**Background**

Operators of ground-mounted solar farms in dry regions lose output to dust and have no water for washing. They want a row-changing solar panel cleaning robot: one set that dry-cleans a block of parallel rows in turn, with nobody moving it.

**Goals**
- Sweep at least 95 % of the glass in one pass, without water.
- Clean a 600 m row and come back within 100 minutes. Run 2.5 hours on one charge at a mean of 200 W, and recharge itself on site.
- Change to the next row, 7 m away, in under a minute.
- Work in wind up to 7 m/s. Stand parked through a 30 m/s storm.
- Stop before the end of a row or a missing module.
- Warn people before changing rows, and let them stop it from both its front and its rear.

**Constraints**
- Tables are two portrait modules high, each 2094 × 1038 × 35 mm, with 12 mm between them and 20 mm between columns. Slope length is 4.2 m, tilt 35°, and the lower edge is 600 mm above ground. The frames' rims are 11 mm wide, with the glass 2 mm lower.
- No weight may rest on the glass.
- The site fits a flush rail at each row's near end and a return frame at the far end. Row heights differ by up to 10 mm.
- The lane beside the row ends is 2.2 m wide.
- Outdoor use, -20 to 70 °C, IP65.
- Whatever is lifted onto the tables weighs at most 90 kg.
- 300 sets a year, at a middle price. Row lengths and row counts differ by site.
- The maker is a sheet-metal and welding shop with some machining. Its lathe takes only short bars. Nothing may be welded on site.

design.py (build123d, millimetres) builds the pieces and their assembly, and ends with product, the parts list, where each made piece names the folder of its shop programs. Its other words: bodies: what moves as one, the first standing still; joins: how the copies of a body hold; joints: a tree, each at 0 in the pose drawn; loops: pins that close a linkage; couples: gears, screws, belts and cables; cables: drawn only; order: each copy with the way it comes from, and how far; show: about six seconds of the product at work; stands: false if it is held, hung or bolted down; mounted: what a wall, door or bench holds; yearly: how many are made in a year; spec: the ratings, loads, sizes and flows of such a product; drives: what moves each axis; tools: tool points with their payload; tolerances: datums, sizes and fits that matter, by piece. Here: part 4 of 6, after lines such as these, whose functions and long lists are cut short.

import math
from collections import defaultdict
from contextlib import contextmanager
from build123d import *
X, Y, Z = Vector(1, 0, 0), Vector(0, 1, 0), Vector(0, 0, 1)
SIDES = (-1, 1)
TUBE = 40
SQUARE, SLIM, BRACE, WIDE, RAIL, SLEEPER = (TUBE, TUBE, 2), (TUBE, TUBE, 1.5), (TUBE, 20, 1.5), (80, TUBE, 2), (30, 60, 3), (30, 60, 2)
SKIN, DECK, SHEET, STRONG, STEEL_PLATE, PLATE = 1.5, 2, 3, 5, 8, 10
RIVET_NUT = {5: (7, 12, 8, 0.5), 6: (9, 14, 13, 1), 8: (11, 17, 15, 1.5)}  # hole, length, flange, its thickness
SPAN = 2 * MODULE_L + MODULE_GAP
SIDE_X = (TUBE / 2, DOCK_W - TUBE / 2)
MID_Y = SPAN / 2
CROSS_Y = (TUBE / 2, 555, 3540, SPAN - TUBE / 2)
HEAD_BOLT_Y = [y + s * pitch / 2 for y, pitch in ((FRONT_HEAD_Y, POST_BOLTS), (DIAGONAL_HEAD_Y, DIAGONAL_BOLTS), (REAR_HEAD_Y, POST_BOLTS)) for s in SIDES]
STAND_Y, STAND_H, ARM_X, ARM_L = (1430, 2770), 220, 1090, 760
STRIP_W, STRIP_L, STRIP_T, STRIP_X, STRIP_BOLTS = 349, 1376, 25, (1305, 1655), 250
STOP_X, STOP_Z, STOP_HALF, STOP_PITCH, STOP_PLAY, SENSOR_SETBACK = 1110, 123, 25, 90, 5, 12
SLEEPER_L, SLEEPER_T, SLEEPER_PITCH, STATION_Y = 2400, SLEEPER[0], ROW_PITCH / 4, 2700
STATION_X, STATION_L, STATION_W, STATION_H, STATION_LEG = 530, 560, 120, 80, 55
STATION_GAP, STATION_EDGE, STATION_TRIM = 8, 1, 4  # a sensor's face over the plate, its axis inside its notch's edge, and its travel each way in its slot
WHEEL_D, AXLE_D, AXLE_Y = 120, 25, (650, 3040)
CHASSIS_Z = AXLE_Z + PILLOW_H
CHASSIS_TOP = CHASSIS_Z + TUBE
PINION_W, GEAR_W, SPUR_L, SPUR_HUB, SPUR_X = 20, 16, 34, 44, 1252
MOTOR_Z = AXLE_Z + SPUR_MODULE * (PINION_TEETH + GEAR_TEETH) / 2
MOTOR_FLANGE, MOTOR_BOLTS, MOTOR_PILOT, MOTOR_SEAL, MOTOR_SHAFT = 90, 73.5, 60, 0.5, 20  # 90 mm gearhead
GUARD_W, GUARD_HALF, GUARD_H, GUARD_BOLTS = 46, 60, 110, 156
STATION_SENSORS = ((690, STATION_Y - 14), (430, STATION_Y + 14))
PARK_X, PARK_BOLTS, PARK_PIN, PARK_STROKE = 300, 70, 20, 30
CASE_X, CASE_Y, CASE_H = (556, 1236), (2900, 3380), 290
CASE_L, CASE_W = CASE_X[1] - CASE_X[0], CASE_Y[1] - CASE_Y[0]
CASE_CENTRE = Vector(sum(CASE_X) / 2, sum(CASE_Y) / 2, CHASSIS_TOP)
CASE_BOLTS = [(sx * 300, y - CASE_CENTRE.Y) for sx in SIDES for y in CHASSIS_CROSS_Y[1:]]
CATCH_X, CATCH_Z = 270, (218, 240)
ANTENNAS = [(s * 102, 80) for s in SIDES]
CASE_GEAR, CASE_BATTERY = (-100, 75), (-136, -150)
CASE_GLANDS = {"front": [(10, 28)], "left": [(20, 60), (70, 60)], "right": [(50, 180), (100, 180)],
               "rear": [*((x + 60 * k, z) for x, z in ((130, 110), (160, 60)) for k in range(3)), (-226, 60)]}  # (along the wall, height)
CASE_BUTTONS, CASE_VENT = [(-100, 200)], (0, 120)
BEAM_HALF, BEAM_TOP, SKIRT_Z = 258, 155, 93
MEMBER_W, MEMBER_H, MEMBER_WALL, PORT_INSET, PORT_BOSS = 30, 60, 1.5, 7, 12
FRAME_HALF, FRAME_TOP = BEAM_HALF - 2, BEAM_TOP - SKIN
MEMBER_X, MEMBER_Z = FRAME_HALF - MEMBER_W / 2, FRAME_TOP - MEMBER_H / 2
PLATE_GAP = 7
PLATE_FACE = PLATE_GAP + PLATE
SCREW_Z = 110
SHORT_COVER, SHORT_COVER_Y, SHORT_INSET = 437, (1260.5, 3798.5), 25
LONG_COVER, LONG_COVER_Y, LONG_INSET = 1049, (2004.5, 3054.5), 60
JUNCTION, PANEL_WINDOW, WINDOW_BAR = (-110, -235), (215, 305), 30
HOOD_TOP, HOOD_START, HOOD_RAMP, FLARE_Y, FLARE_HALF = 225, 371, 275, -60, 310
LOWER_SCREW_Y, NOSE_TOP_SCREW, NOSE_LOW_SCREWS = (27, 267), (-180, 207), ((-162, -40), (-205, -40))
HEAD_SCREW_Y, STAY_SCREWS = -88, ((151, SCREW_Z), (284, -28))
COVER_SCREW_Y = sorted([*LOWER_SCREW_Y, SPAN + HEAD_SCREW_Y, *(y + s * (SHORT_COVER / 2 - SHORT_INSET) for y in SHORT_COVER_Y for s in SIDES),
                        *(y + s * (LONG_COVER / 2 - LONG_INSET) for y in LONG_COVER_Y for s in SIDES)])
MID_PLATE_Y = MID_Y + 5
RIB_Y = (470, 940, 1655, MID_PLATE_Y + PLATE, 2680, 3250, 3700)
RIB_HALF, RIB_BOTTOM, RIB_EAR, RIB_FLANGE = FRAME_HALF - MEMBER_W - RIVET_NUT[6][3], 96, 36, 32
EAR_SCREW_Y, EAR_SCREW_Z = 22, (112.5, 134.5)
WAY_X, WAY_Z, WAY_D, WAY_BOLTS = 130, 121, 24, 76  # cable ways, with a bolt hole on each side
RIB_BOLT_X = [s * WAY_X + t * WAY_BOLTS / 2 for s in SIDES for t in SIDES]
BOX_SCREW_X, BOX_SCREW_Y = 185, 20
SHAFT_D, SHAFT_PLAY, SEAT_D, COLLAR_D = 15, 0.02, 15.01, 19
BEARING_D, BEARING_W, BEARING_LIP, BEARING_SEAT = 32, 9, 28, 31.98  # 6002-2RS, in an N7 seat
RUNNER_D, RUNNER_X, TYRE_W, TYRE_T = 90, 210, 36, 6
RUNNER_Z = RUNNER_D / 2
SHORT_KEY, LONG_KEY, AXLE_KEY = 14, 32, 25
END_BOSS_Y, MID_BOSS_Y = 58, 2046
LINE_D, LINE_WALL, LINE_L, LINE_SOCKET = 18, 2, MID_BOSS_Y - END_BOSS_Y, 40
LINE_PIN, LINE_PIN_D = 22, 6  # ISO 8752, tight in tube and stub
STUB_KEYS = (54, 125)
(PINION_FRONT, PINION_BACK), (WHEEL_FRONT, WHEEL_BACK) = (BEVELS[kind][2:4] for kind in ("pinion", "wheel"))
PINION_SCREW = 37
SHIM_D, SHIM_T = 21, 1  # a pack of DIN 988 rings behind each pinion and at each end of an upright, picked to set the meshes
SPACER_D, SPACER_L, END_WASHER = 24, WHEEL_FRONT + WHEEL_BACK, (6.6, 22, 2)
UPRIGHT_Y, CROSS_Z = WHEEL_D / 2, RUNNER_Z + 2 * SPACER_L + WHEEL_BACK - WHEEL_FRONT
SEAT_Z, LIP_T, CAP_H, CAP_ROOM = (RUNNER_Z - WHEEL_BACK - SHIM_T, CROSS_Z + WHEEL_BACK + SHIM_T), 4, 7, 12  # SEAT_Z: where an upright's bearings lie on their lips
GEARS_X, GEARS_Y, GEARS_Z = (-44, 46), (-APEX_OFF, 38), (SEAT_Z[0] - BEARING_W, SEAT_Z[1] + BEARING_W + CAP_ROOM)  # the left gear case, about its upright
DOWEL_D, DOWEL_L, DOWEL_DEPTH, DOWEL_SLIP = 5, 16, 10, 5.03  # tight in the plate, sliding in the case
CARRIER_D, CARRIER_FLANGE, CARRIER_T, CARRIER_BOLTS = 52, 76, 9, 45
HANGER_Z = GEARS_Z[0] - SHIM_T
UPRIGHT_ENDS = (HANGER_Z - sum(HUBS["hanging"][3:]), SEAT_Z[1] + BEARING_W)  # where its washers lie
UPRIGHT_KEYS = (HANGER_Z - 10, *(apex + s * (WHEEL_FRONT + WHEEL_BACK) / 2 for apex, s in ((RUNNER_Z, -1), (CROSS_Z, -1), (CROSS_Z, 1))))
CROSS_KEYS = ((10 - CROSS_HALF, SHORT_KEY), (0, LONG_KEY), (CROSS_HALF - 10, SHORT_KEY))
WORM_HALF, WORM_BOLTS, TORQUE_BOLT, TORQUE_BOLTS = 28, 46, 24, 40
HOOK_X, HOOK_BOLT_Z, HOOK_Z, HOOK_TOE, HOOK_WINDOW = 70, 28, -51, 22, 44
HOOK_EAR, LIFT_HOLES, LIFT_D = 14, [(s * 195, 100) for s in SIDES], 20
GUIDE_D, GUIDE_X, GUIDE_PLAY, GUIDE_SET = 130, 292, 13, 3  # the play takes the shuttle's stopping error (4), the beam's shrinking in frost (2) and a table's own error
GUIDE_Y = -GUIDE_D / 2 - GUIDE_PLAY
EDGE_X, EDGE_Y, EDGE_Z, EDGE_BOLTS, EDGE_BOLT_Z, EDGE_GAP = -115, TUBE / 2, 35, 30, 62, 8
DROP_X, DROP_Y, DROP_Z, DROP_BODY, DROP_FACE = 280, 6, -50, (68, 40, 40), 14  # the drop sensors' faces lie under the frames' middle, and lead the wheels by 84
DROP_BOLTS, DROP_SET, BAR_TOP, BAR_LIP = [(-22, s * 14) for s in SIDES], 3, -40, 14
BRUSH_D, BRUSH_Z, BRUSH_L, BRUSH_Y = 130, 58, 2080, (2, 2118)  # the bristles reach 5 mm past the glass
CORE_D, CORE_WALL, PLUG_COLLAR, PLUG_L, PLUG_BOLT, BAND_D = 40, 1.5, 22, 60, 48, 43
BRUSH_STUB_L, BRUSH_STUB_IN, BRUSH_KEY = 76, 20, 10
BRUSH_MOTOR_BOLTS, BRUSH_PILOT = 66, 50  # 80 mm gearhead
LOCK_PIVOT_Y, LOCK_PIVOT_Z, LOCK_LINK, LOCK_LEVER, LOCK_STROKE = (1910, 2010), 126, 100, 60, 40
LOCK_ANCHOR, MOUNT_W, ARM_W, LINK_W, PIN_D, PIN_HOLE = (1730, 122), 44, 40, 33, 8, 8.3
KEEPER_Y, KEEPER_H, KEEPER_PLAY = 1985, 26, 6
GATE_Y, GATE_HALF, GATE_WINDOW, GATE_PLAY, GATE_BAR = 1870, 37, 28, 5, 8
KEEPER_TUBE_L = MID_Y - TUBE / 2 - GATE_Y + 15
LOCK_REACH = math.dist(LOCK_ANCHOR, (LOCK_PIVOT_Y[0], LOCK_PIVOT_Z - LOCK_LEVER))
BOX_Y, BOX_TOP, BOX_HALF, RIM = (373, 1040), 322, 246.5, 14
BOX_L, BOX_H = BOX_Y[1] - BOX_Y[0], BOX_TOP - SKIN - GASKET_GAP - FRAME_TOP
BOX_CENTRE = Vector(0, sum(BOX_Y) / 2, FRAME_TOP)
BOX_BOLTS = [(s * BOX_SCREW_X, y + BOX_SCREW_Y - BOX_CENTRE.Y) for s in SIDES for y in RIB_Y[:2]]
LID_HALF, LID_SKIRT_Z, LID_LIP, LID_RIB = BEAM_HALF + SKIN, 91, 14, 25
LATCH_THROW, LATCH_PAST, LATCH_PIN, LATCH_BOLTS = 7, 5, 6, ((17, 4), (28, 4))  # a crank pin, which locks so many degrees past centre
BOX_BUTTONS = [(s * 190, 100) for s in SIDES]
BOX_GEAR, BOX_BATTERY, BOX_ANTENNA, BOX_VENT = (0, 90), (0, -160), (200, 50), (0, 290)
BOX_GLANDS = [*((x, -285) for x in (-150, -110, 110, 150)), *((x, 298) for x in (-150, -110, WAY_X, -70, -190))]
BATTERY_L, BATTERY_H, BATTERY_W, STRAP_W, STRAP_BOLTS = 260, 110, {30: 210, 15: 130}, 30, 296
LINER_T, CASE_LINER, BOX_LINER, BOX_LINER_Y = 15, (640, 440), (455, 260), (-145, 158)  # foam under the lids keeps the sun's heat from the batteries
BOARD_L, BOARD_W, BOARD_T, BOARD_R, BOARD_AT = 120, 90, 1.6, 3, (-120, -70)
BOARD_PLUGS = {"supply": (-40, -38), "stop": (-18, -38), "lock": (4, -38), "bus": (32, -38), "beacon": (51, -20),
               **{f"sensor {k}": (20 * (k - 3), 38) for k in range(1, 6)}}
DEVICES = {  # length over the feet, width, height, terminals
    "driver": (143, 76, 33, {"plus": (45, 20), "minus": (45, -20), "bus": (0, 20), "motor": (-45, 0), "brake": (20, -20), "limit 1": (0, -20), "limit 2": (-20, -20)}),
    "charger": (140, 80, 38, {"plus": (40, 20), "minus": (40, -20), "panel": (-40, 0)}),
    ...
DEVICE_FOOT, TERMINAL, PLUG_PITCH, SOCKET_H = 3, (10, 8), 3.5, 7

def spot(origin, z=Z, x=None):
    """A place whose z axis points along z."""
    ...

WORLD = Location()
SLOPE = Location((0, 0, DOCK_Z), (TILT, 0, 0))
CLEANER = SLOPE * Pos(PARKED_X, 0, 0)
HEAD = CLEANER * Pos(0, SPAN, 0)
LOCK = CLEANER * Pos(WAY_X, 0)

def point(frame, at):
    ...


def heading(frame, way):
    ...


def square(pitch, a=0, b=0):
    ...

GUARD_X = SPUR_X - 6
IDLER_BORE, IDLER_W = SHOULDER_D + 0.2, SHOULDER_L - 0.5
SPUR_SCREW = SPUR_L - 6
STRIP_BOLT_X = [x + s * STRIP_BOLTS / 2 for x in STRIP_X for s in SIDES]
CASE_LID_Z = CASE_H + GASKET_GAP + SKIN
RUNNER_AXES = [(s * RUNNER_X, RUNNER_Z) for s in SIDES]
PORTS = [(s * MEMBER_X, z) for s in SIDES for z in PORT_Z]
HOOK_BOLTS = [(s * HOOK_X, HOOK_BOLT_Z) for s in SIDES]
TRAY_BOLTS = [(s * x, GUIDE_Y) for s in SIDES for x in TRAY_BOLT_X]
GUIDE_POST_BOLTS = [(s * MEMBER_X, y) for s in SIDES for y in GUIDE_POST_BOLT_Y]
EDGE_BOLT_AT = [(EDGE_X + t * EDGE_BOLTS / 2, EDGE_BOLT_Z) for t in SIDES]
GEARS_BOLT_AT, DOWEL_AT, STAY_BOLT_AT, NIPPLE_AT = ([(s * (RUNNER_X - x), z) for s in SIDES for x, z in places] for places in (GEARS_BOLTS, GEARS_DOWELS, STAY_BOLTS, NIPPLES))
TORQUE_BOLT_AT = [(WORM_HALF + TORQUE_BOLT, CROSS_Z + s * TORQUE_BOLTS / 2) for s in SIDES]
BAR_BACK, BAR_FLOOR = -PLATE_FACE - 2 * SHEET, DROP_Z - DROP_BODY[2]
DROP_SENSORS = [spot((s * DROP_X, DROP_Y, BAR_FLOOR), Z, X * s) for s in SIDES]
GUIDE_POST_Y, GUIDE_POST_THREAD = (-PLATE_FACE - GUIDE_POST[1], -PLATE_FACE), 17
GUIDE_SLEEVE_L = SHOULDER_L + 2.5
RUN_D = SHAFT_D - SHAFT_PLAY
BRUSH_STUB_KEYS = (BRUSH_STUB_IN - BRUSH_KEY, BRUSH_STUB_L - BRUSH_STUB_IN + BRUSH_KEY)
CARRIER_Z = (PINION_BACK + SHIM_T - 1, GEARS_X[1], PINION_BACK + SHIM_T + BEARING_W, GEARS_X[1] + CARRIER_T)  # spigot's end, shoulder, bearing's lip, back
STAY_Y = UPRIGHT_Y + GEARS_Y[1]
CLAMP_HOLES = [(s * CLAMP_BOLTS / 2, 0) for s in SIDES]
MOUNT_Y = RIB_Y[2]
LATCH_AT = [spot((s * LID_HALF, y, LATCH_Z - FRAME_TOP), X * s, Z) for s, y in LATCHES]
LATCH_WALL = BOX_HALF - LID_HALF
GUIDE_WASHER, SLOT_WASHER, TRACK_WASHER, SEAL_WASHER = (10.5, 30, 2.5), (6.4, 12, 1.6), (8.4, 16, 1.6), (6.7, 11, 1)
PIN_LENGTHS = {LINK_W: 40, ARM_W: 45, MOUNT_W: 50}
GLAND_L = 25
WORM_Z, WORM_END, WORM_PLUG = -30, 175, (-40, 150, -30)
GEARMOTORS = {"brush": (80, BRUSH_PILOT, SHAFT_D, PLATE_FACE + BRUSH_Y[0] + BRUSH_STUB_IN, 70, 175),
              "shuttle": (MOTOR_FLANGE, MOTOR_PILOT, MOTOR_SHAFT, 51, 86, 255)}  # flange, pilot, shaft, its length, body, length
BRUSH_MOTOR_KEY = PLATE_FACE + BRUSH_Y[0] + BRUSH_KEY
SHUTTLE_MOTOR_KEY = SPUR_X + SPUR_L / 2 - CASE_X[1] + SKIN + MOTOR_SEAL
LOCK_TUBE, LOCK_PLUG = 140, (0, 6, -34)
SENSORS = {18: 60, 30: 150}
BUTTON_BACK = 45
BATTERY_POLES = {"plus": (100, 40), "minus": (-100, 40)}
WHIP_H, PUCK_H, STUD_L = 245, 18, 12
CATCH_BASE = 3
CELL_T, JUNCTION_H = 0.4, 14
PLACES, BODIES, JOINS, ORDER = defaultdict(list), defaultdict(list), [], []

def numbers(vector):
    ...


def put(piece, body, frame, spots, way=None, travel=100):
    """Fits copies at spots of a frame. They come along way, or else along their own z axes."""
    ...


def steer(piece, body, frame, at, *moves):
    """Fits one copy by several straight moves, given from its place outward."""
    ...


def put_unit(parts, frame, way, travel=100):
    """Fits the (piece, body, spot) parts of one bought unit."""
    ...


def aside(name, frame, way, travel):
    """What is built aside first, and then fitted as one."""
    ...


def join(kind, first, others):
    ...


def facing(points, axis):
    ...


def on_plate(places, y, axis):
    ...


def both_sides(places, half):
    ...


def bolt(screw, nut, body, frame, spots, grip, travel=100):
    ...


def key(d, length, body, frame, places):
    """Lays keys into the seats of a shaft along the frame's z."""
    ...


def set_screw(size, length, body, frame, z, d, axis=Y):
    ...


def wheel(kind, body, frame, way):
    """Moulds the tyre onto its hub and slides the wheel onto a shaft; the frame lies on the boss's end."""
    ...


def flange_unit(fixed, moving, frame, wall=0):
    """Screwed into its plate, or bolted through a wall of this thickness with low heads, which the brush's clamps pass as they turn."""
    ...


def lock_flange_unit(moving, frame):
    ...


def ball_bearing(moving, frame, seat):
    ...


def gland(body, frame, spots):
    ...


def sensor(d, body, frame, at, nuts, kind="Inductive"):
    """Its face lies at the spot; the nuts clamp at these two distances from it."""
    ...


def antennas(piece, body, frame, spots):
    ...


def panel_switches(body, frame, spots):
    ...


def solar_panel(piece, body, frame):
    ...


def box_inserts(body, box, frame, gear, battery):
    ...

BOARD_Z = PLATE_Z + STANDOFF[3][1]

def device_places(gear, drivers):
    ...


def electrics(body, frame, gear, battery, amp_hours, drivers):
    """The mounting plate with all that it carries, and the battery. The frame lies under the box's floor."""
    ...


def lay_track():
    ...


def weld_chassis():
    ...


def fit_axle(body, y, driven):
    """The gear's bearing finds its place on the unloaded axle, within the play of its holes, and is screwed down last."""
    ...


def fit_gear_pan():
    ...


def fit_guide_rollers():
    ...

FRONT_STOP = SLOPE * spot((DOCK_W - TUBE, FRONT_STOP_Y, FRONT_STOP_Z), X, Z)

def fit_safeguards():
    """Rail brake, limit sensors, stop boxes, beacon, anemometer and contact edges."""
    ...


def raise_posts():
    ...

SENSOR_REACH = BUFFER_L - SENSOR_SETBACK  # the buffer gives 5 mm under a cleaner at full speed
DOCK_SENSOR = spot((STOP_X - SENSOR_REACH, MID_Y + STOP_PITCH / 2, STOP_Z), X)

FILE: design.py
def fit_docking_frame():
    z = -TUBE / 2
    with aside("docking frame", SLOPE, Z, 100):
        left, = put("Dock side member", "shuttle", SLOPE, [spot((SIDE_X[0], 0, z), Z, Y)])
        crosses = put("Dock cross member", "shuttle", SLOPE, [Pos(TUBE, y, z) for y in CROSS_Y], X)
        crosses += put("Dock middle member", "shuttle", SLOPE, [Pos(TUBE, MID_Y, z)], X)
        right, = put("Dock side member", "shuttle", SLOPE, [spot((SIDE_X[1], 0, z), Z, Y)], X)
        posts = put("Panel post", "shuttle", SLOPE, [spot((SIDE_X[1], y, 0), X, Z) for y in STAND_Y], Z)
        join("weld", left, crosses)
        join("weld", right, crosses + posts)
        for post, y in zip(posts, STAND_Y):
            join("weld", post, put("Panel arm", "shuttle", SLOPE, [Pos(ARM_X, y, STAND_H + TUBE / 2)]))
        for member, x in zip((left, right), SIDE_X):
            join("weld", member, put("Dock cap", "shuttle", SLOPE, [spot((x, SPAN - SHEET, z), Y, X)]))  # ground flush
        join("weld", right, put("Button plate", "shuttle", FRONT_STOP, [WORLD], -Z))
        keeper, = put("Keeper tube", "shuttle", LOCK, [spot((0, MID_Y - TUBE / 2 - KEEPER_TUBE_L, z), Z, Y)])
        lugs = [spot((s * (ARM_W / 2 + KEEPER_PLAY + STEEL_PLATE / 2), KEEPER_Y, 0), X, Y) for s in SIDES]
        join("weld", keeper, [crosses[-1], *put("Keeper lug", "shuttle", LOCK, lugs, Z), *put("Keeper gate", "shuttle", LOCK, [spot((0, GATE_Y, 0), -Y, X)], Z)])
        stop, = put("Stop post", "shuttle", SLOPE, [spot((STOP_X + STEEL_PLATE + TUBE / 2, MID_Y, 0), X, Z)], Z)
        join("weld", stop, [crosses[-1], *put("Stop plate", "shuttle", SLOPE, [spot((STOP_X, MID_Y, STOP_Z), X, Y)], -X)])
    put("Cap screw M8x12", "shuttle", SLOPE, [Pos(x, y, SQUARE[2] - TUBE) for x in SIDE_X for y in HEAD_BOLT_Y])
    for arm, y in enumerate(STAND_Y, 1):
        ends = [spot((x, y, STAND_H + TUBE / 2), X * s, Y) for s, x in zip(SIDES, (ARM_X, ARM_X + ARM_L))]
        join("press", f"Panel arm-{arm}", put("Tube plug", "shuttle", SLOPE, ends, travel=30))
    for x in STRIP_X:
        solar_panel("Shuttle panel", "shuttle", SLOPE * Pos(x, MID_Y, STAND_H + TUBE))
    put("Cap screw M6x12", "shuttle", SLOPE, facing([(x, y, STAND_H + TUBE - SLIM[2]) for x in STRIP_BOLT_X for y in STAND_Y], -Z))
    bolt("Rubber buffer", "Nut M8", "shuttle", SLOPE, [spot((STOP_X, MID_Y - STOP_PITCH / 2, STOP_Z), -X)], STEEL_PLATE)
    sensor(30, "shuttle", SLOPE, DOCK_SENSOR, (SENSOR_REACH, SENSOR_REACH + STEEL_PLATE))


CASE = Pos(CASE_CENTRE)
CASE_GLAND_AT = [*(spot((x, -CASE_W / 2, z), -Y) for x, z in CASE_GLANDS["front"]),
                 *(spot((s * CASE_L / 2, y, z), X * s) for s, wall in zip(SIDES, ("left", "right")) for y, z in CASE_GLANDS[wall]),
                 *(spot((x, CASE_W / 2, z), Y) for x, z in CASE_GLANDS["rear"])]
CASE_SWITCH_AT = [spot((x, CASE_W / 2, z), Y) for x, z in CASE_BUTTONS]
SHUTTLE_MOTOR = spot((CASE_X[1] - SKIN - MOTOR_SEAL, AXLE_Y[1], MOTOR_Z), X, Z)
STATION_SENSOR_Z = SLEEPER_T + STATION_H + STATION_GAP


def fit_shuttle_box():
    with aside("shuttle box", WORLD, Z, 150):
        box, = put("Shuttle box", "shuttle", CASE, [WORLD])
        for s, piece in zip(SIDES, ("Shuttle box left wall", "Shuttle box right wall")):
            join("weld", box, put(piece, "shuttle", CASE, [spot((s * CASE_L / 2, 0, 0), Z, Y * s)], X * s))  # TIG, all round
        box_inserts("shuttle", box, CASE, CASE_GEAR, CASE_BATTERY)
        join("press", box, put("Clinch nut M4", "shuttle", CASE, [spot((s * CATCH_X, t * (CASE_W / 2 - SKIN), z), -Y * t) for t in SIDES for s in SIDES for z in CATCH_Z], travel=20))
        join("press", box, put("Clinch nut M6", "shuttle", CASE, [Pos(x, y, SKIN) for x, y in CASE_BOLTS], travel=20))
        gland("shuttle", CASE, CASE_GLAND_AT)
        bolt("Vent plug", "Lock nut M12", "shuttle", CASE, [spot((CASE_VENT[0], CASE_W / 2, CASE_VENT[1]), Y)], SKIN)
    put("Cap screw M6x12", "shuttle", CASE, facing([(x, y, -SLIM[2]) for x, y in CASE_BOLTS], -Z))
    put("Motor gasket", "shuttle", SHUTTLE_MOTOR, [WORLD], -Z, 30)
    put_unit([("Shuttle gearmotor", "shuttle", WORLD), ("Shuttle gearmotor output", "shuttle motor", WORLD)], SHUTTLE_MOTOR, -Z, 80)
    put("Cap screw M6x20", "shuttle", SHUTTLE_MOTOR, [Pos(x, y, MOTOR_SEAL + SKIN + STEEL_PLATE) for x, y in square(MOTOR_BOLTS)])
    key(MOTOR_SHAFT, AXLE_KEY, "shuttle motor", SHUTTLE_MOTOR, [SHUTTLE_MOTOR_KEY])
    put("Motor pinion", "shuttle motor", SHUTTLE_MOTOR, [Pos(0, 0, SHUTTLE_MOTOR_KEY - SPUR_L / 2)], travel=36)
    set_screw(6, 10, "shuttle motor", SHUTTLE_MOTOR, SHUTTLE_MOTOR_KEY - SPUR_L / 2 + SPUR_SCREW, MOTOR_SHAFT)
    feet = [Pos(GUARD_X + GUARD_W / 2, AXLE_Y[1] + s * GUARD_BOLTS / 2, CHASSIS_TOP + DECK) for s in SIDES]
    join("crimp", "Right deck-1", put("Rivet nut M5", "shuttle", WORLD, feet, travel=30))
    put("Gear guard", "shuttle", WORLD, [Pos(GUARD_X, AXLE_Y[1], CHASSIS_TOP + DECK + RIVET_NUT[5][3])], travel=150)
    put("Button screw M5x12", "shuttle", WORLD, [at * Pos(0, 0, RIVET_NUT[5][3] + SKIN) for at in feet])
    electrics("shuttle", CASE, CASE_GEAR, CASE_BATTERY, 15, 1)
    panel_switches("shuttle", CASE, CASE_SWITCH_AT)
    join("glue", box, put("Shuttle box gasket", "shuttle", CASE, [Pos(0, 0, CASE_H)]))
    with aside("shuttle lid", WORLD, Z, 100):
        lid, = put("Shuttle box lid", "shuttle", CASE, [Pos(0, 0, CASE_LID_Z)])
        antennas("Whip antenna", "shuttle", CASE, [Pos(x, y, CASE_LID_Z) for x, y in ANTENNAS])
        join("glue", lid, put("Shuttle lid liner", "shuttle", CASE, [Pos(0, 0, CASE_LID_Z - SKIN)], -Z))
    for t in SIDES:
        catches = [spot((s * CATCH_X, t * CASE_W / 2, 0), Z, -X * t) for s in SIDES]
        put("Toggle catch", "shuttle", CASE, catches, Y * t)
        put("Button screw M4x8", "shuttle", CASE, [at * spot((0, -CATCH_BASE, z), -Y) for at in catches for z in CATCH_Z])
    for x, y in STATION_SENSORS:
        sensor(30, "shuttle", WORLD, Pos(x, y, STATION_SENSOR_Z), (CHASSIS_Z - STATION_SENSOR_Z, CHASSIS_TOP - STATION_SENSOR_Z), "Station")
    park = Pos(PARK_X, STATION_Y, CHASSIS_TOP)
    put_unit([("Parking lock actuator", "shuttle", WORLD), ("Parking lock pin", "parking pin", WORLD)], park, Z, 200)
    put("Cap screw M6x12", "shuttle", park, facing([(s * PARK_BOLTS / 2, 0, -WIDE[2]) for s in SIDES], -Z))


def build_beam():
    def member(s, piece):
        with aside("beam member", CLEANER, X, 100):
            bar, = put(piece, "cleaner", CLEANER, [Pos(s * MEMBER_X, 0, MEMBER_Z)])
            join("crimp", bar, put("Rivet nut M5", "cleaner", CLEANER, facing([(s * FRAME_HALF, y, SCREW_Z) for y in COVER_SCREW_Y], X * s), travel=30))
            join("crimp", bar, put("Rivet nut M6", "cleaner", CLEANER, facing(ears(s * (FRAME_HALF - MEMBER_W)), -X * s), travel=30))

    def ears(x):
        return [(x, y + EAR_SCREW_Y, z) for y in RIB_Y for z in EAR_SCREW_Z]

    member(-1, "Left beam member")
    ribs = put("Rib", "cleaner", CLEANER, [Pos(0, y) for y in RIB_Y], X)
    put("Cap screw M6x16", "cleaner", CLEANER, facing(ears(SHEET - RIB_HALF), X))
    member(1, "Right beam member")
    put("Cap screw M6x16", "cleaner", CLEANER, facing(ears(RIB_HALF - SHEET), -X))
    for rib, y in zip(ribs, RIB_Y[:2]):
        join("press", rib, put("Clinch nut M6", "cleaner", CLEANER, facing([(s * BOX_SCREW_X, y + BOX_SCREW_Y, FRAME_TOP - SHEET) for s in SIDES], -Z), travel=20))
    put("Middle plate", "cleaner", CLEANER, [spot((0, MID_PLATE_Y + PLATE, 0), -Y, X)])
    left, right = ([(x, WAY_Z) for x in pair] for pair in (RIB_BOLT_X[:2], RIB_BOLT_X[2:]))
    put("Cap screw M6x12", "cleaner", CLEANER, on_plate(left, MID_PLATE_Y + PLATE + SHEET, Y))
    put("Lock mount", "cleaner", LOCK, [Pos(0, MOUNT_Y)], -Z)
    bolt("Cap screw M6x20", "Nut M6", "cleaner", CLEANER, on_plate(right, MOUNT_Y, -Y), SHEET + STRONG)
    bolt("Cap screw M6x30", "Nut M6", "cleaner", CLEANER, on_plate(right, MID_PLATE_Y + PLATE + SHEET, Y), SHEET + PLATE + STRONG)
    put("Grommet", "cleaner", CLEANER, [spot((-WAY_X, y, WAY_Z), Y) for y in RIB_Y[2:]], -Y, 30)


SHAFTS, UPRIGHTS = ("left shaft", "right shaft"), ("left upright", "right upright")


def fit_long_shafts():
    for body, (x, z) in zip(SHAFTS, RUNNER_AXES):
        line = CLEANER * spot((x, 0, z), Y, Z)
        unit = CLEANER * spot((x, MID_PLATE_Y + PLATE, z), Y, X)
        flange_unit("cleaner", body, unit)
        stub = line * Pos(0, 0, MID_BOSS_Y - LINE_SOCKET)
        with aside("middle wheel", line, -Z, 150):
            middle, = put("Middle stub", body, stub, [WORLD])
            key(SHAFT_D, SHORT_KEY, body, stub, STUB_KEYS[:1])
            wheel("running", body, stub * Pos(0, 0, LINE_SOCKET), -Z)
        lock_flange_unit(body, unit)
        for s, start in zip(SIDES, (END_BOSS_Y, SPAN - MID_BOSS_Y)):
            tube, = put("Long shaft", body, line, [Pos(0, 0, start)], Z * s)
            stub = line * spot((0, 0, MID_Y + s * (MID_Y - END_BOSS_Y - LINE_SOCKET)), Z * s, X)
            with aside("end wheel", stub, Z, 100):
                end, = put("End stub", body, stub, [WORLD])
                key(SHAFT_D, SHORT_KEY, body, stub, STUB_KEYS[:1])
                TYRES[body] = wheel("running", body, stub * Pos(0, 0, LINE_SOCKET), -Z)
            spring_pins = put("Spring pin", body, line, facing([(0, LINE_D / 2, start + a) for a in (LINE_PIN, LINE_L - LINE_PIN)], Y), travel=30)
            for pin, inner in zip(spring_pins, (middle, end)[::s]):
                join("press", pin, [tube, inner])


BRUSH_LINE = CLEANER * spot((0, 0, BRUSH_Z), Y, -Z)


def fit_brush_bearing():
    unit = CLEANER * spot((0, MID_PLATE_Y, BRUSH_Z), -Y, X)
    flange_unit("cleaner", "brush", unit, PLATE)
    stub = BRUSH_LINE * Pos(0, 0, MID_Y - BRUSH_STUB_L / 2)
    put("Brush stub", "brush", stub, [WORLD], travel=150)
    lock_flange_unit("brush", unit)
    key(SHAFT_D, SHORT_KEY, "brush", stub, BRUSH_STUB_KEYS)


def fit_brush():
    """Each roller goes onto its two shafts from below."""
    for y in BRUSH_Y:
        section = BRUSH_LINE * Pos(0, 0, y)
        ends = [section, section * spot((0, 0, BRUSH_L), -Z, X)]
        with aside("brush roller", section, X, 200):
            put("Brush tube", "brush", section, [Pos(0, 0, PLUG_COLLAR)])
            put("Brush strip", "brush", section, [WORLD], travel=BRUSH_L + 20)
            for end in ends:
                put("Brush plug", "brush", end, [WORLD], -Z)
                bolt("Cap screw M6x55", "Nut M6", "brush", end, [spot((0, BAND_D / 2, PLUG_BOLT), Y)], BAND_D)
        for end in ends:
            clamp = end * spot((-RUN_D / 2, 0, PLUG_COLLAR / 2), -X, Y)
            put("Brush clamp", "brush", clamp, [WORLD], travel=30)
            put("Cap screw M5x20", "brush", clamp, [Pos(x, y, STRONG) for x, y in CLAMP_HOLES], travel=30)


BRUSH_MOTOR = BRUSH_LINE * Pos(0, 0, -PLATE_FACE)


def fit_lower_end():
    with aside("lower end", CLEANER, -Y, 100):
        put("Lower end plate", "cleaner", CLEANER, [spot((0, -PLATE_GAP, 0), -Y, X)])
        put("Sensor bracket", "cleaner", CLEANER, [Pos(EDGE_X, 0)], Y)
        put("Cap screw M6x12", "cleaner", CLEANER, on_plate(EDGE_BOLT_AT, SHEET - PLATE_GAP, Y))
        sensor(18, "cleaner", CLEANER, Pos(EDGE_X, EDGE_Y, EDGE_GAP), (EDGE_Z - EDGE_GAP, EDGE_Z + SHEET - EDGE_GAP))
        put_unit([("Brush gearmotor", "cleaner", WORLD), ("Brush gearmotor output", "brush", WORLD)], BRUSH_MOTOR, -Z)
        key(SHAFT_D, SHORT_KEY, "brush", BRUSH_MOTOR, [BRUSH_MOTOR_KEY])
        put("Washer M6", "cleaner", BRUSH_MOTOR, [Pos(x, y, PLATE) for x, y in square(BRUSH_MOTOR_BOLTS)])
        bolt("Cap screw M6x35", "Nut M6", "cleaner", BRUSH_MOTOR, facing([(x, y, -12) for x, y in square(BRUSH_MOTOR_BOLTS)], -Z), 12 + PLATE + SLOT_WASHER[2], 200)
    fit_guide_wheels()
    for s, body, (x, z) in zip(SIDES, SHAFTS, RUNNER_AXES):
        unit = CLEANER * spot((x, -PLATE_FACE, z), -Y, Z * s)
        flange_unit("cleaner", body, unit)
        lock_flange_unit(body, unit)


def fit_guide_wheels():
    washer = GUIDE_WASHER[2]
    with aside("guide bar", CLEANER, -Y, 300):
        put("Guide bar", "cleaner", CLEANER, [WORLD])
        put("Guide post", "cleaner", CLEANER, [Pos(s * MEMBER_X, 0) for s in SIDES])
        put("Countersunk screw M8x25", "cleaner", CLEANER, facing(GUIDE_POST_BOLTS, -Z))
        with aside("guide tray", CLEANER, -Z, 100):
            tray, = put("Guide tray", "cleaner", CLEANER, [WORLD])
            join("press", tray, put("Clinch nut M5", "cleaner", CLEANER, [at * spot((0, 0, -SHEET), -Z) for at in both_sides(NOSE_LOW_SCREWS, FLARE_HALF - SKIN)], travel=20))
        put("Cap screw M6x12", "cleaner", CLEANER, facing([(x, y, -SHEET) for x, y in TRAY_BOLTS], -Z))
        for s, body in zip(SIDES, GUIDES):
            axis = CLEANER * spot((s * GUIDE_X, GUIDE_Y, 0), -Z)
            put("Guide sleeve", "cleaner", axis, [spot((0, 0, GUIDE_SLEEVE_L), -Z)], Z)
            put("Guide wheel", body, axis, [Pos(0, 0, GUIDE_SLEEVE_L - IDLER_W - 0.25)])
            put("Guide washer", "cleaner", axis, [Pos(0, 0, GUIDE_SLEEVE_L), spot((0, 0, -PLATE), -Z)])
            bolt("Cap screw M10x65", "Nut M10", "cleaner", axis, [Pos(0, 0, GUIDE_SLEEVE_L + washer)], GUIDE_SLEEVE_L + PLATE + 2 * washer)
    put("Cap screw M8x80", "cleaner", CLEANER, on_plate(PORTS, GUIDE_POST_Y[0], -Y))


CROSS_LINE = HEAD * spot((0, UPRIGHT_Y, CROSS_Z), X, Z)
WORM = HEAD * Pos(0, UPRIGHT_Y, CROSS_Z)


def fit_upright(side, body):
    """Builds a gear case. Wheels and spacers go in by its open face, and the shaft with its keys from below; a screw in each end clamps the whole stack.
    Both of the cross shaft's pinions lie inboard, so the upper wheel is under it on the left and over it on the right."""
    axis = HEAD * Pos(side * RUNNER_X, UPRIGHT_Y)
    case, = put("Left gear case" if side < 0 else "Right gear case", "cleaner", axis, [WORLD])
    nudge, out, first = Z * (LIP_T + 0.5), -Y * 90, RUNNER_Z - WHEEL_FRONT
    wheels = [steer("Bevel wheel", body, axis, spot((0, 0, RUNNER_Z), -Z, X), nudge, out)]
    steer("Bearing spacer", body, axis, Pos(0, 0, first), nudge, out)
    if side < 0:
        steer("Bearing spacer", body, axis, Pos(0, 0, CROSS_Z - WHEEL_FRONT), -nudge, out)
    wheels.append(steer("Bevel wheel", body, axis, spot((0, 0, CROSS_Z), Z * side, X), -nudge, out))
    if side > 0:
        steer("Bearing spacer", body, axis, Pos(0, 0, first + 2 * SPACER_L), -nudge, out)
    put("Bearing spacer", body, axis, [Pos(0, 0, first + SPACER_L)], -Y, 90)
    with aside("keyed upright", axis, -Z, 220):
        upright, = put("Upright shaft", body, axis, [WORLD])
        key(SHAFT_D, SHORT_KEY, body, axis, [UPRIGHT_KEYS[1], UPRIGHT_KEYS[2 if side < 0 else 3]])
    rings = []
    for z, way in zip(SEAT_Z, (-Z, Z)):
        seat = axis * spot((0, 0, z), way)
        put("Shim", body, seat, [Pos(0, 0, -SHIM_T)], travel=50)
        rings.append(ball_bearing(body, seat, case))
    join("press", upright, rings[:1])
    hanger = axis * spot((0, 0, HANGER_Z), -Z, X)
    put("Shim", body, hanger, [Pos(0, 0, -SHIM_T)], travel=50)
    key(SHAFT_D, SHORT_KEY, body, axis, UPRIGHT_KEYS[:1])
    wheel("hanging", body, hanger, Z)
    ends = [spot((0, 0, z), way) for z, way in zip(UPRIGHT_ENDS, (-Z, Z))]
    put("End washer", body, axis, ends, travel=50)
    put("Button screw M6x12", body, axis, [at * Pos(0, 0, END_WASHER[2]) for at in ends], travel=50)
    join("press", case, put("Bearing cap", "cleaner", axis, [Pos(0, 0, GEARS_Z[1])], travel=20))
    return wheels


def fit_pinion(body, apex, way, shaft_frame, key_at):
    put("Shim", body, apex, [Pos(0, 0, PINION_BACK)], way, 40)
    key(SHAFT_D, SHORT_KEY, body, shaft_frame, [key_at])
    pinion, = put("Bevel pinion", body, apex, [WORLD], way, 60)
    set_screw(5, 10, body, apex, PINION_SCREW, SHAFT_D)
    return pinion


def fit_travel_drive():
    """Motor, cross shaft and both gear cases are built up on the bench, and go onto the end plate's dowels as one."""
    with aside("travel drive", HEAD, Y, 100):
        cross, = put("Cross shaft", "cross shaft", CROSS_LINE, [WORLD])
        key(SHAFT_D, LONG_KEY, "cross shaft", CROSS_LINE, [0])
        put_unit([("Travel gearmotor", "cleaner", WORLD), ("Travel gearmotor output", "cross shaft", spot((0, 0, 0), X, Z))], WORM, -X, 300)
        put("Torque arm", "cleaner", WORM, [Pos(WORM_HALF, 0)], X)
        put("Cap screw M6x12", "cleaner", WORM, facing([(WORM_HALF + SHEET, -WORM_BOLTS / 2, s * WORM_BOLTS / 2) for s in SIDES], X))
        for s, body, (z, _) in zip(SIDES, UPRIGHTS, CROSS_KEYS[::2]):
            apex = WORM * spot((s * RUNNER_X, 0, 0), -X * s, Z)
            with aside("pinion carrier", apex, -Z, 60):
                carrier, = put("Pinion carrier", "cleaner", apex, [WORLD])
                inner = ball_bearing("cross shaft", apex * spot((0, 0, CARRIER_Z[2]), -Z), carrier)
            join("glue", inner, [cross])  # retaining compound, since the worm wheel must slide over these seats
            pinion = fit_pinion("cross shaft", apex, -Z, CROSS_LINE, z)
            with aside("gear case", apex, -Z, 60):
                GEARS[body] += [*fit_upright(s, body), pinion]
            for x, y in square(CARRIER_BOLTS):
                steer("Cap screw M5x20", "cleaner", apex, Pos(x, y, CARRIER_Z[3]), Z * 60, X * math.copysign(150, x))
    put("Cap screw M6x90", "cleaner", HEAD, on_plate(GEARS_BOLT_AT, STAY_Y, Y))
    put("Cap screw M6x12", "cleaner", HEAD, on_plate(TORQUE_BOLT_AT, PLATE_FACE + SHEET, Y))
    put("Grease nipple", "cleaner", HEAD, on_plate(NIPPLE_AT, STAY_Y, Y), travel=20)


def fit_upper_end():
    stub = BRUSH_LINE * Pos(0, 0, BRUSH_Y[1] + BRUSH_L - BRUSH_STUB_IN)
    with aside("brush stub", stub, Z, 100):
        put("Brush stub", "brush", stub, [WORLD])
        key(SHAFT_D, SHORT_KEY, "brush", stub, BRUSH_STUB_KEYS[:1])
    unit = HEAD * spot((0, PLATE_FACE, BRUSH_Z), Y, X)
    with aside("upper end plate", HEAD, Y, 100):
        plate, = put("Upper end plate", "cleaner", HEAD, [spot((0, PLATE_GAP, 0), Y, -X)])
        rings = [ball_bearing(body, HEAD * spot((x, PLATE_FACE - BEARING_W, z), Y), plate) for body, (x, z) in zip(SHAFTS, RUNNER_AXES)]
        join("press", plate, put("Dowel pin", "cleaner", HEAD, on_plate(DOWEL_AT, PLATE_FACE - DOWEL_L / 2, Y), travel=30))
        flange_unit("cleaner", "brush", unit, PLATE)
    for inner, body in zip(rings, SHAFTS):
        join("press", inner, [name for name in BODIES[body] if name.startswith("End stub")][-1:])
    put("Countersunk screw M8x25", "cleaner", HEAD, on_plate(PORTS, PLATE_FACE, Y))
    lock_flange_unit("brush", unit)
    for shaft_body, body, (x, z) in zip(SHAFTS, UPRIGHTS, RUNNER_AXES):
        stub = HEAD * spot((x, -END_BOSS_Y - LINE_SOCKET, z), Y, Z)
        GEARS[body] = [fit_pinion(shaft_body, HEAD * spot((x, UPRIGHT_Y, z), -Y, Z), -Z, stub, STUB_KEYS[1])]
    fit_travel_drive()
    with aside("hood stay", HEAD, Y, 100):
        stay, = put("Hood stay", "cleaner", HEAD, [WORLD])
        join("press", stay, put("Clinch nut M5", "cleaner", HEAD, [at * spot((0, 0, -SHEET), -Z) for at in both_sides(STAY_SCREWS, BEAM_HALF - SKIN)], travel=20))
    put("Cap screw M6x12", "cleaner", HEAD, on_plate(STAY_BOLT_AT, STAY_Y + SHEET, Y))


LOCK_DRIVE = LOCK * Pos(0, *LOCK_ANCHOR) * Rot(math.degrees(math.asin((LOCK_PIVOT_Z - LOCK_LEVER - LOCK_ANCHOR[1]) / LOCK_REACH)), 0, 0)

def clevis_pins(grip, body, places, clips_from=-Z):
    put(f"Clevis pin 8x{PIN_LENGTHS[grip]}", body, LOCK, facing([(-grip / 2, y, z) for y, z in places], -X), travel=PIN_LENGTHS[grip] + 2)
    put("E-clip", body, LOCK, [spot((grip / 2 + 0.425, y, z), X, -clips_from) for y, z in places], clips_from, 20)


def fit_wind_lock():
    for body, y in zip(("lock link", "lock follower"), LOCK_PIVOT_Y):
        put("Lock link", body, LOCK, [Pos(0, y, LOCK_PIVOT_Z)], -Z)
    put_unit([("Wind lock actuator", "lock actuator", WORLD), ("Wind lock rod", "lock rod", WORLD)], LOCK_DRIVE, -Z, 150)
    clevis_pins(MOUNT_W, "cleaner", [LOCK_ANCHOR, *((y, LOCK_PIVOT_Z) for y in LOCK_PIVOT_Y)])
    clevis_pins(LINK_W, "lock link", [(LOCK_PIVOT_Y[0], LOCK_PIVOT_Z - LOCK_LEVER)])


BOX = CLEANER * Pos(BOX_CENTRE)
BOX_SWITCH_AT = [spot((x, -BOX_L / 2, z), -Y) for x, z in BOX_BUTTONS]
BOX_ANTENNA_AT = spot((BOX_ANTENNA[0], BOX_L / 2, BOX_ANTENNA[1]), Y)


def fit_control_box():
    with aside("control box", CLEANER, Z, 100):
        box, = put("Control box", "cleaner", BOX, [WORLD])
        for s, piece in zip(SIDES, ("Control box front", "Control box back")):
            join("weld", box, put(piece, "cleaner", BOX, [spot((0, s * BOX_L / 2, 0), Z, -X * s)], Y * s))
        box_inserts("cleaner", box, BOX, BOX_GEAR, BOX_BATTERY)
        put("Latch keeper", "cleaner", BOX, [at * Pos(0, 0, LATCH_WALL) for at in LATCH_AT], travel=20)
        put("Button screw M4x6", "cleaner", BOX, [at * spot((x, y, LATCH_WALL - SKIN), -Z) for at in LATCH_AT for x, y in LATCH_BOLTS], travel=20)
        gland("cleaner", BOX, facing([(x, y, 0) for x, y in BOX_GLANDS], -Z))
        bolt("Vent plug", "Lock nut M12", "cleaner", BOX, [spot((*BOX_VENT, 0), -Z)], SKIN)
        panel_switches("cleaner", BOX, BOX_SWITCH_AT)
    put("Sealing washer", "cleaner", BOX, [Pos(x, y, SKIN) for x, y in BOX_BOLTS])
    put("Cap screw M6x12", "cleaner", BOX, [Pos(x, y, SKIN + SEAL_WASHER[2]) for x, y in BOX_BOLTS])
    electrics("cleaner", BOX, BOX_GEAR, BOX_BATTERY, 30, 2)
    join("glue", box, put("Control box gasket", "cleaner", BOX, [Pos(0, 0, BOX_H)]))


BEAM_ENDS = (CLEANER, HEAD * Rot(0, 0, 180))


def close_cleaner():
    """On the dock: the lock's arm, the hooks and the drop sensors, and then the skin."""
    steer("Lock arm", "lock arm", LOCK, Pos(0, LOCK_PIVOT_Y[0], LOCK_PIVOT_Z - LOCK_LINK), Y * 300, -Z * 150)
    clevis_pins(ARM_W, "lock arm", [(y, LOCK_PIVOT_Z - LOCK_LINK) for y in LOCK_PIVOT_Y], Z)
    for end in BEAM_ENDS:
        steer("Hook", "cleaner", end, WORLD, -Y * (HOOK_TOE + 5), -Z * 100)
        with aside("sensor bar", end, -Z, 120):
            put("Sensor bar", "cleaner", end, [WORLD])
            put("Drop sensor", "cleaner", end, DROP_SENSORS, travel=30)
            put("Button screw M4x8", "cleaner", end, [at * spot((x, y, -SHEET), -Z) for at in DROP_SENSORS for x, y in DROP_BOLTS], travel=20)
        put("Washer M6", "cleaner", end, on_plate(HOOK_BOLTS, BAR_BACK, -Y), travel=20)
        put("Cap screw M6x20", "cleaner", end, on_plate(HOOK_BOLTS, BAR_BACK - SLOT_WASHER[2], -Y))
    put("Plain cover", "cleaner", CLEANER, [Pos(0, y) for y in SHORT_COVER_Y])
    for y in LONG_COVER_Y:
        backing, = put("Panel cover", "cleaner", CLEANER, [Pos(0, y)])
        join("glue", backing, [solar_panel("Beam panel", "cleaner", CLEANER * Pos(0, y, BEAM_TOP))])  # elastic adhesive
    put("Upper hood", "cleaner", HEAD, [WORLD], travel=300)
    with aside("lower hood", CLEANER, Z - Y * 0.3, 350):
        hood, = put("Lower hood", "cleaner", CLEANER, [WORLD])
        join("press", hood, put("Clinch nut M5", "cleaner", CLEANER, [at * spot((0, 0, -SKIN), -Z) for at in both_sides([NOSE_TOP_SCREW], FLARE_HALF - SKIN)], travel=20))
    for s, piece in zip(SIDES, ("Left nose side", "Right nose side")):
        put(piece, "cleaner", CLEANER, [WORLD], X * s)
    put("Cover screw", "cleaner", CLEANER, [*both_sides([*((y, SCREW_Z) for y in COVER_SCREW_Y), *((SPAN + y, z) for y, z in STAY_SCREWS)], BEAM_HALF),
                                            *both_sides([NOSE_TOP_SCREW, *NOSE_LOW_SCREWS], FLARE_HALF)], travel=25)
    antennas("Puck antenna", "cleaner", BOX, [BOX_ANTENNA_AT])
    with aside("control box lid", CLEANER, Z, 250):
        lid, = put("Control box lid", "cleaner", CLEANER, [Pos(0, BOX_CENTRE.Y)])
        ribs = [(RIM + 3 - BOX_L / 2, X), (0, X), (BOX_L / 2 - RIM - 3, -X)]
        join("glue", lid, put("Lid rib", "cleaner", CLEANER, [spot((0, BOX_CENTRE.Y + y, BOX_TOP - SKIN), Z, x) for y, x in ribs], -Z))
        join("glue", lid, put("Control lid liner", "cleaner", CLEANER, [Pos(0, BOX_CENTRE.Y + y, BOX_TOP - SKIN) for y in BOX_LINER_Y], -Z))
        # The trim is pushed on and held by its own clip, with no screw
        join("clamp", lid, put("Edge trim", "cleaner", CLEANER, [spot((s * LID_HALF, BOX_CENTRE.Y, LID_SKIRT_Z), Z, X * s) for s in SIDES], -Z, 30))
        put("Lock nut M22", "cleaner", BOX, [at * spot((0, 0, -SKIN), -Z) for at in LATCH_AT], travel=20)
    put("Lid latch", "cleaner", BOX, LATCH_AT[:1], travel=40)
    put("Slotted latch", "cleaner", BOX, LATCH_AT[1:], travel=40)


GUIDES, ROLLER_AXES, TYRES, GEARS, RAILS = ("left guide wheel", "right guide wheel"), {}, {}, {}, {}
SLEEPERS = lay_track()
with aside("chassis", WORLD, Z, 300):
    weld_chassis()
    TYRES["front axle"] = fit_axle("front axle", AXLE_Y[0], driven=False)
    TYRES["rear axle"] = fit_axle("rear axle", AXLE_Y[1], driven=True)
    fit_gear_pan()
    fit_shuttle_box()
    raise_posts()
fit_guide_rollers()
fit_docking_frame()
fit_safeguards()
with aside("cleaner", SLOPE, Z, 500):
    build_beam()
    fit_long_shafts()
    fit_brush_bearing()
    fit_lower_end()
    fit_upper_end()
    fit_brush()
    fit_wind_lock()
    fit_control_box()
close_cleaner()


# Wiring

CABLES = []
RED, BLACK, GREY_LEAD = "red plastic", "black rubber", "grey plastic"
POWER_D, FEED_D, SIGNAL_D = 4, 3, 2  # single cores of 4, 2.5 and 0.75 mm2; the bus and the antennas' leads are as thick as the first two
SENSOR_D, PANEL_D, MOTOR_D, BEND = 5, 7, 8, 4  # sheathed cables, the panels' of 2 x 1.5 mm2; BEND: radius in diameters
# Leads end on their terminals and sockets; their lugs, plugs and ties are left out


def cable(d, finish, body, line, last_body=None):
    """Runs straight from corner to corner, and bends round each."""
    ways = [(b - a).normalized() for a, b in zip(line, line[1:])]
    through = [(line[0], ways[0])]
    for corner, a, b in zip(line[1:], ways, ways[1:]):
        back = BEND * d * math.tan(math.radians(a.get_angle(b)) / 2)
        through += [(corner - a * back, a), (corner + b * back, b)] if back > 0.5 else [(corner, b)]
    rows = [[body, numbers(at), numbers(way)] for at, way in [*through, (line[-1], ways[-1])]]
    rows[-1][0] = last_body or body
    CABLES.append({"d": d, "finish": finish, "through": rows})


def within(frame, *points):
    return [point(frame, p) for p in points]


def terminals(gear, battery, drivers):
    """Where the leads end in a box, by name."""
    ends = {f"battery {pole}": Vector(battery[0] + x, battery[1] + y, SKIN + BATTERY_H + 7) for pole, (x, y) in BATTERY_POLES.items()}
    ends |= {f"board {plug}": Vector(gear[0] + BOARD_AT[0] + x, gear[1] + BOARD_AT[1] + y, BOARD_Z + BOARD_T + SOCKET_H) for plug, (x, y) in BOARD_PLUGS.items()}
    for kind, places in device_places(gear, drivers).items():
        _, _, high, posts = DEVICES[kind]
        for k, at in enumerate(places, 1):
            ends |= {f"{kind}{k if kind == 'driver' else ''} {name}": point(at, (x, y, high + TERMINAL[1])) for name, (x, y) in posts.items()}
    return ends


def drop(end, height):
    """The last two corners of a lead that comes to a terminal from that height."""
    return [Vector(end.X, end.Y, height), end]


def wire_box(body, frame, ends, drivers, switches, reach):
    """All leads that stay inside a box; the switches' leads run straight for reach before they turn."""
    def lead(d, finish, first, second, height, shift=(0, 0)):
        cable(d, finish, body, within(frame, *drop(ends[first] + Vector(shift), height)[::-1], *drop(ends[second], height)))

    def switch_lead(d, finish, switch, side, second, shift=(0, 0)):
        back = point(switch, (0, 0, -BUTTON_BACK)) + Z * 5 * side
        cable(d, finish, body, within(frame, back, back - heading(switch, Z) * reach, *drop(ends[second] + Vector(shift), back.Z)))

    pole = Vector(PLUG_PITCH / 2, 0)
    isolator, *stops = switches
    lead(POWER_D, RED, "battery plus", "fuse in", 138)
    switch_lead(POWER_D, RED, isolator, -1, "fuse out")
    switch_lead(POWER_D, RED, isolator, 1, "contactor in")
    lead(FEED_D, RED, "charger plus", "fuse out", 112)
    lead(FEED_D, BLACK, "charger minus", "battery minus", 134)
    lead(POWER_D, RED, "contactor in", "control fuse in", 94)
    lead(SIGNAL_D, RED, "board supply", "control fuse out", 70, -pole)
    lead(SIGNAL_D, BLACK, "board supply", "battery minus", 129, pole)
    for stop in stops:
        switch_lead(SIGNAL_D, GREY_LEAD, stop, -1, "board stop", -pole * 3)
        switch_lead(SIGNAL_D, GREY_LEAD, stop, 1, "board stop", -pole)
    lead(SIGNAL_D, GREY_LEAD, "board stop", "contactor coil 1", 83, pole)
    lead(SIGNAL_D, GREY_LEAD, "board stop", "contactor coil 2", 90, pole * 3)
    lead(POWER_D, GREY_LEAD, "board bus", "driver1 bus", 74)
    lead(POWER_D, GREY_LEAD, f"driver{drivers} bus", "radio bus", 79)
    for k in range(1, drivers + 1):
        lead(FEED_D, RED, "contactor out", f"driver{k} plus", 112 + 4 * k)
        lead(FEED_D, BLACK, f"driver{k} minus", "battery minus", 134 + 3 * k)
        if k > 1:
            lead(POWER_D, GREY_LEAD, f"driver{k - 1} bus", f"driver{k} bus", 74)


def wire_cleaner():
    ends = terminals(BOX_GEAR, BOX_BATTERY, 2)
    wire_box("cleaner", BOX, ends, 2, BOX_SWITCH_AT, 250)
    stud = point(BOX_ANTENNA_AT, (0, 0, -STUD_L))
    for k, s in enumerate(SIDES, 1):
        start = stud + X * s * FEED_D / 2
        cable(FEED_D, BLACK, "cleaner", within(BOX, start, start - Y * 40, start + Vector(-20, -80, 30), *drop(ends[f"radio antenna {k}"], stud.Z + 30)))

    def outside(d, terminal, height, number, *points, end=(), last_body=None):
        """From a terminal through a gland in the box's floor, and on under the covers."""
        x, y = BOX_GLANDS[number]
        inside = within(BOX, *drop(ends[terminal], height)[::-1], (x, y, height), (x, y, 0), (x, y, -GLAND_L - 2 - BEND * d))
        cable(d, BLACK, "cleaner", [*inside, *within(CLEANER, *points), *end], last_body)

    def ways(x, z, ribs):
        return [(x, y + run, z) for y in ribs for run in (-40, 40)]

    def to_drop_sensor(end, side, at, x, z):
        """Past an end plate at x and z, down behind the hook, and along under the sensor bar."""
        under, socket = BAR_FLOOR - SHEET - 5, point(at, (-DROP_BODY[0] / 2 - 6, 0, DROP_BODY[2] / 2))
        return within(end, (x, 100, z), (x, -55, z), (x, -55, under), (x, DROP_Y, under), (side * 150, DROP_Y, under), socket - X * side * 30, socket)

    motor_end = -PLATE_FACE - GEARMOTORS["brush"][5] - 6
    outside(MOTOR_D, "driver1 motor", 146, 3, (150, 300, 94), (WAY_X, 100, 125), (WAY_X, motor_end - 50, 125), (0, motor_end - 50, BRUSH_Z), (0, motor_end, BRUSH_Z))
    outside(SENSOR_D, "board sensor 1", 133, 0, (EDGE_X, EDGE_Y, 106), (EDGE_X, EDGE_Y, EDGE_GAP + SENSORS[18]))
    for k, (s, at) in enumerate(zip(SIDES, DROP_SENSORS)):
        beside = HOOK_X + HOOK_EAR + 8
        outside(SENSOR_D, f"board sensor {2 + k}", 127 - 6 * k, 1 + k, (s * beside, 280, 106), end=to_drop_sensor(BEAM_ENDS[0], s, at, s * beside, 125))
        outside(SENSOR_D, f"board sensor {4 + k}", 106 + 6 * k, 7 + k, (BOX_GLANDS[7 + k][0], 1150, 106), *ways(-WAY_X, WAY_Z + 6 * s, RIB_Y[2:]),
                end=to_drop_sensor(BEAM_ENDS[1], s, at, beside + 8 * k, 90))
    plug = point(Pos(0, SPAN + UPRIGHT_Y, CROSS_Z), WORM_PLUG)
    outside(MOTOR_D, "driver2 motor", 100, 4, (-150, 1150, 94), *ways(-WAY_X - 4, WAY_Z, RIB_Y[2:]), (-WAY_X, SPAN - 60, 106), (-WAY_X, SPAN + 120, 106), (-WAY_X, plug.Y, plug.Z), plug)
    first, second = (Vector(JUNCTION[0], y + JUNCTION[1], BEAM_TOP - JUNCTION_H) for y in LONG_COVER_Y)
    outside(PANEL_D, "charger panel", 119, 5, (-110, 1150, 106), *ways(4 - WAY_X, WAY_Z, RIB_Y[2:3])[:1], (4 - WAY_X, RIB_Y[2] + 20, WAY_Z), *drop(first - Y * 10, 104))
    cable(PANEL_D, BLACK, "cleaner", within(CLEANER, *drop(first + Y * 15, 104)[::-1], *ways(4 - WAY_X, WAY_Z, RIB_Y[3:5]), *drop(second, 104)))
    outside(SENSOR_D, "board lock", 126, 6, (WAY_X, 1150, 106), (WAY_X, MOUNT_Y - 150, 70), (WAY_X, MOUNT_Y - 15, 78),
            end=within(LOCK_DRIVE, Vector(LOCK_PLUG) - Y * 12, LOCK_PLUG), last_body="lock actuator")
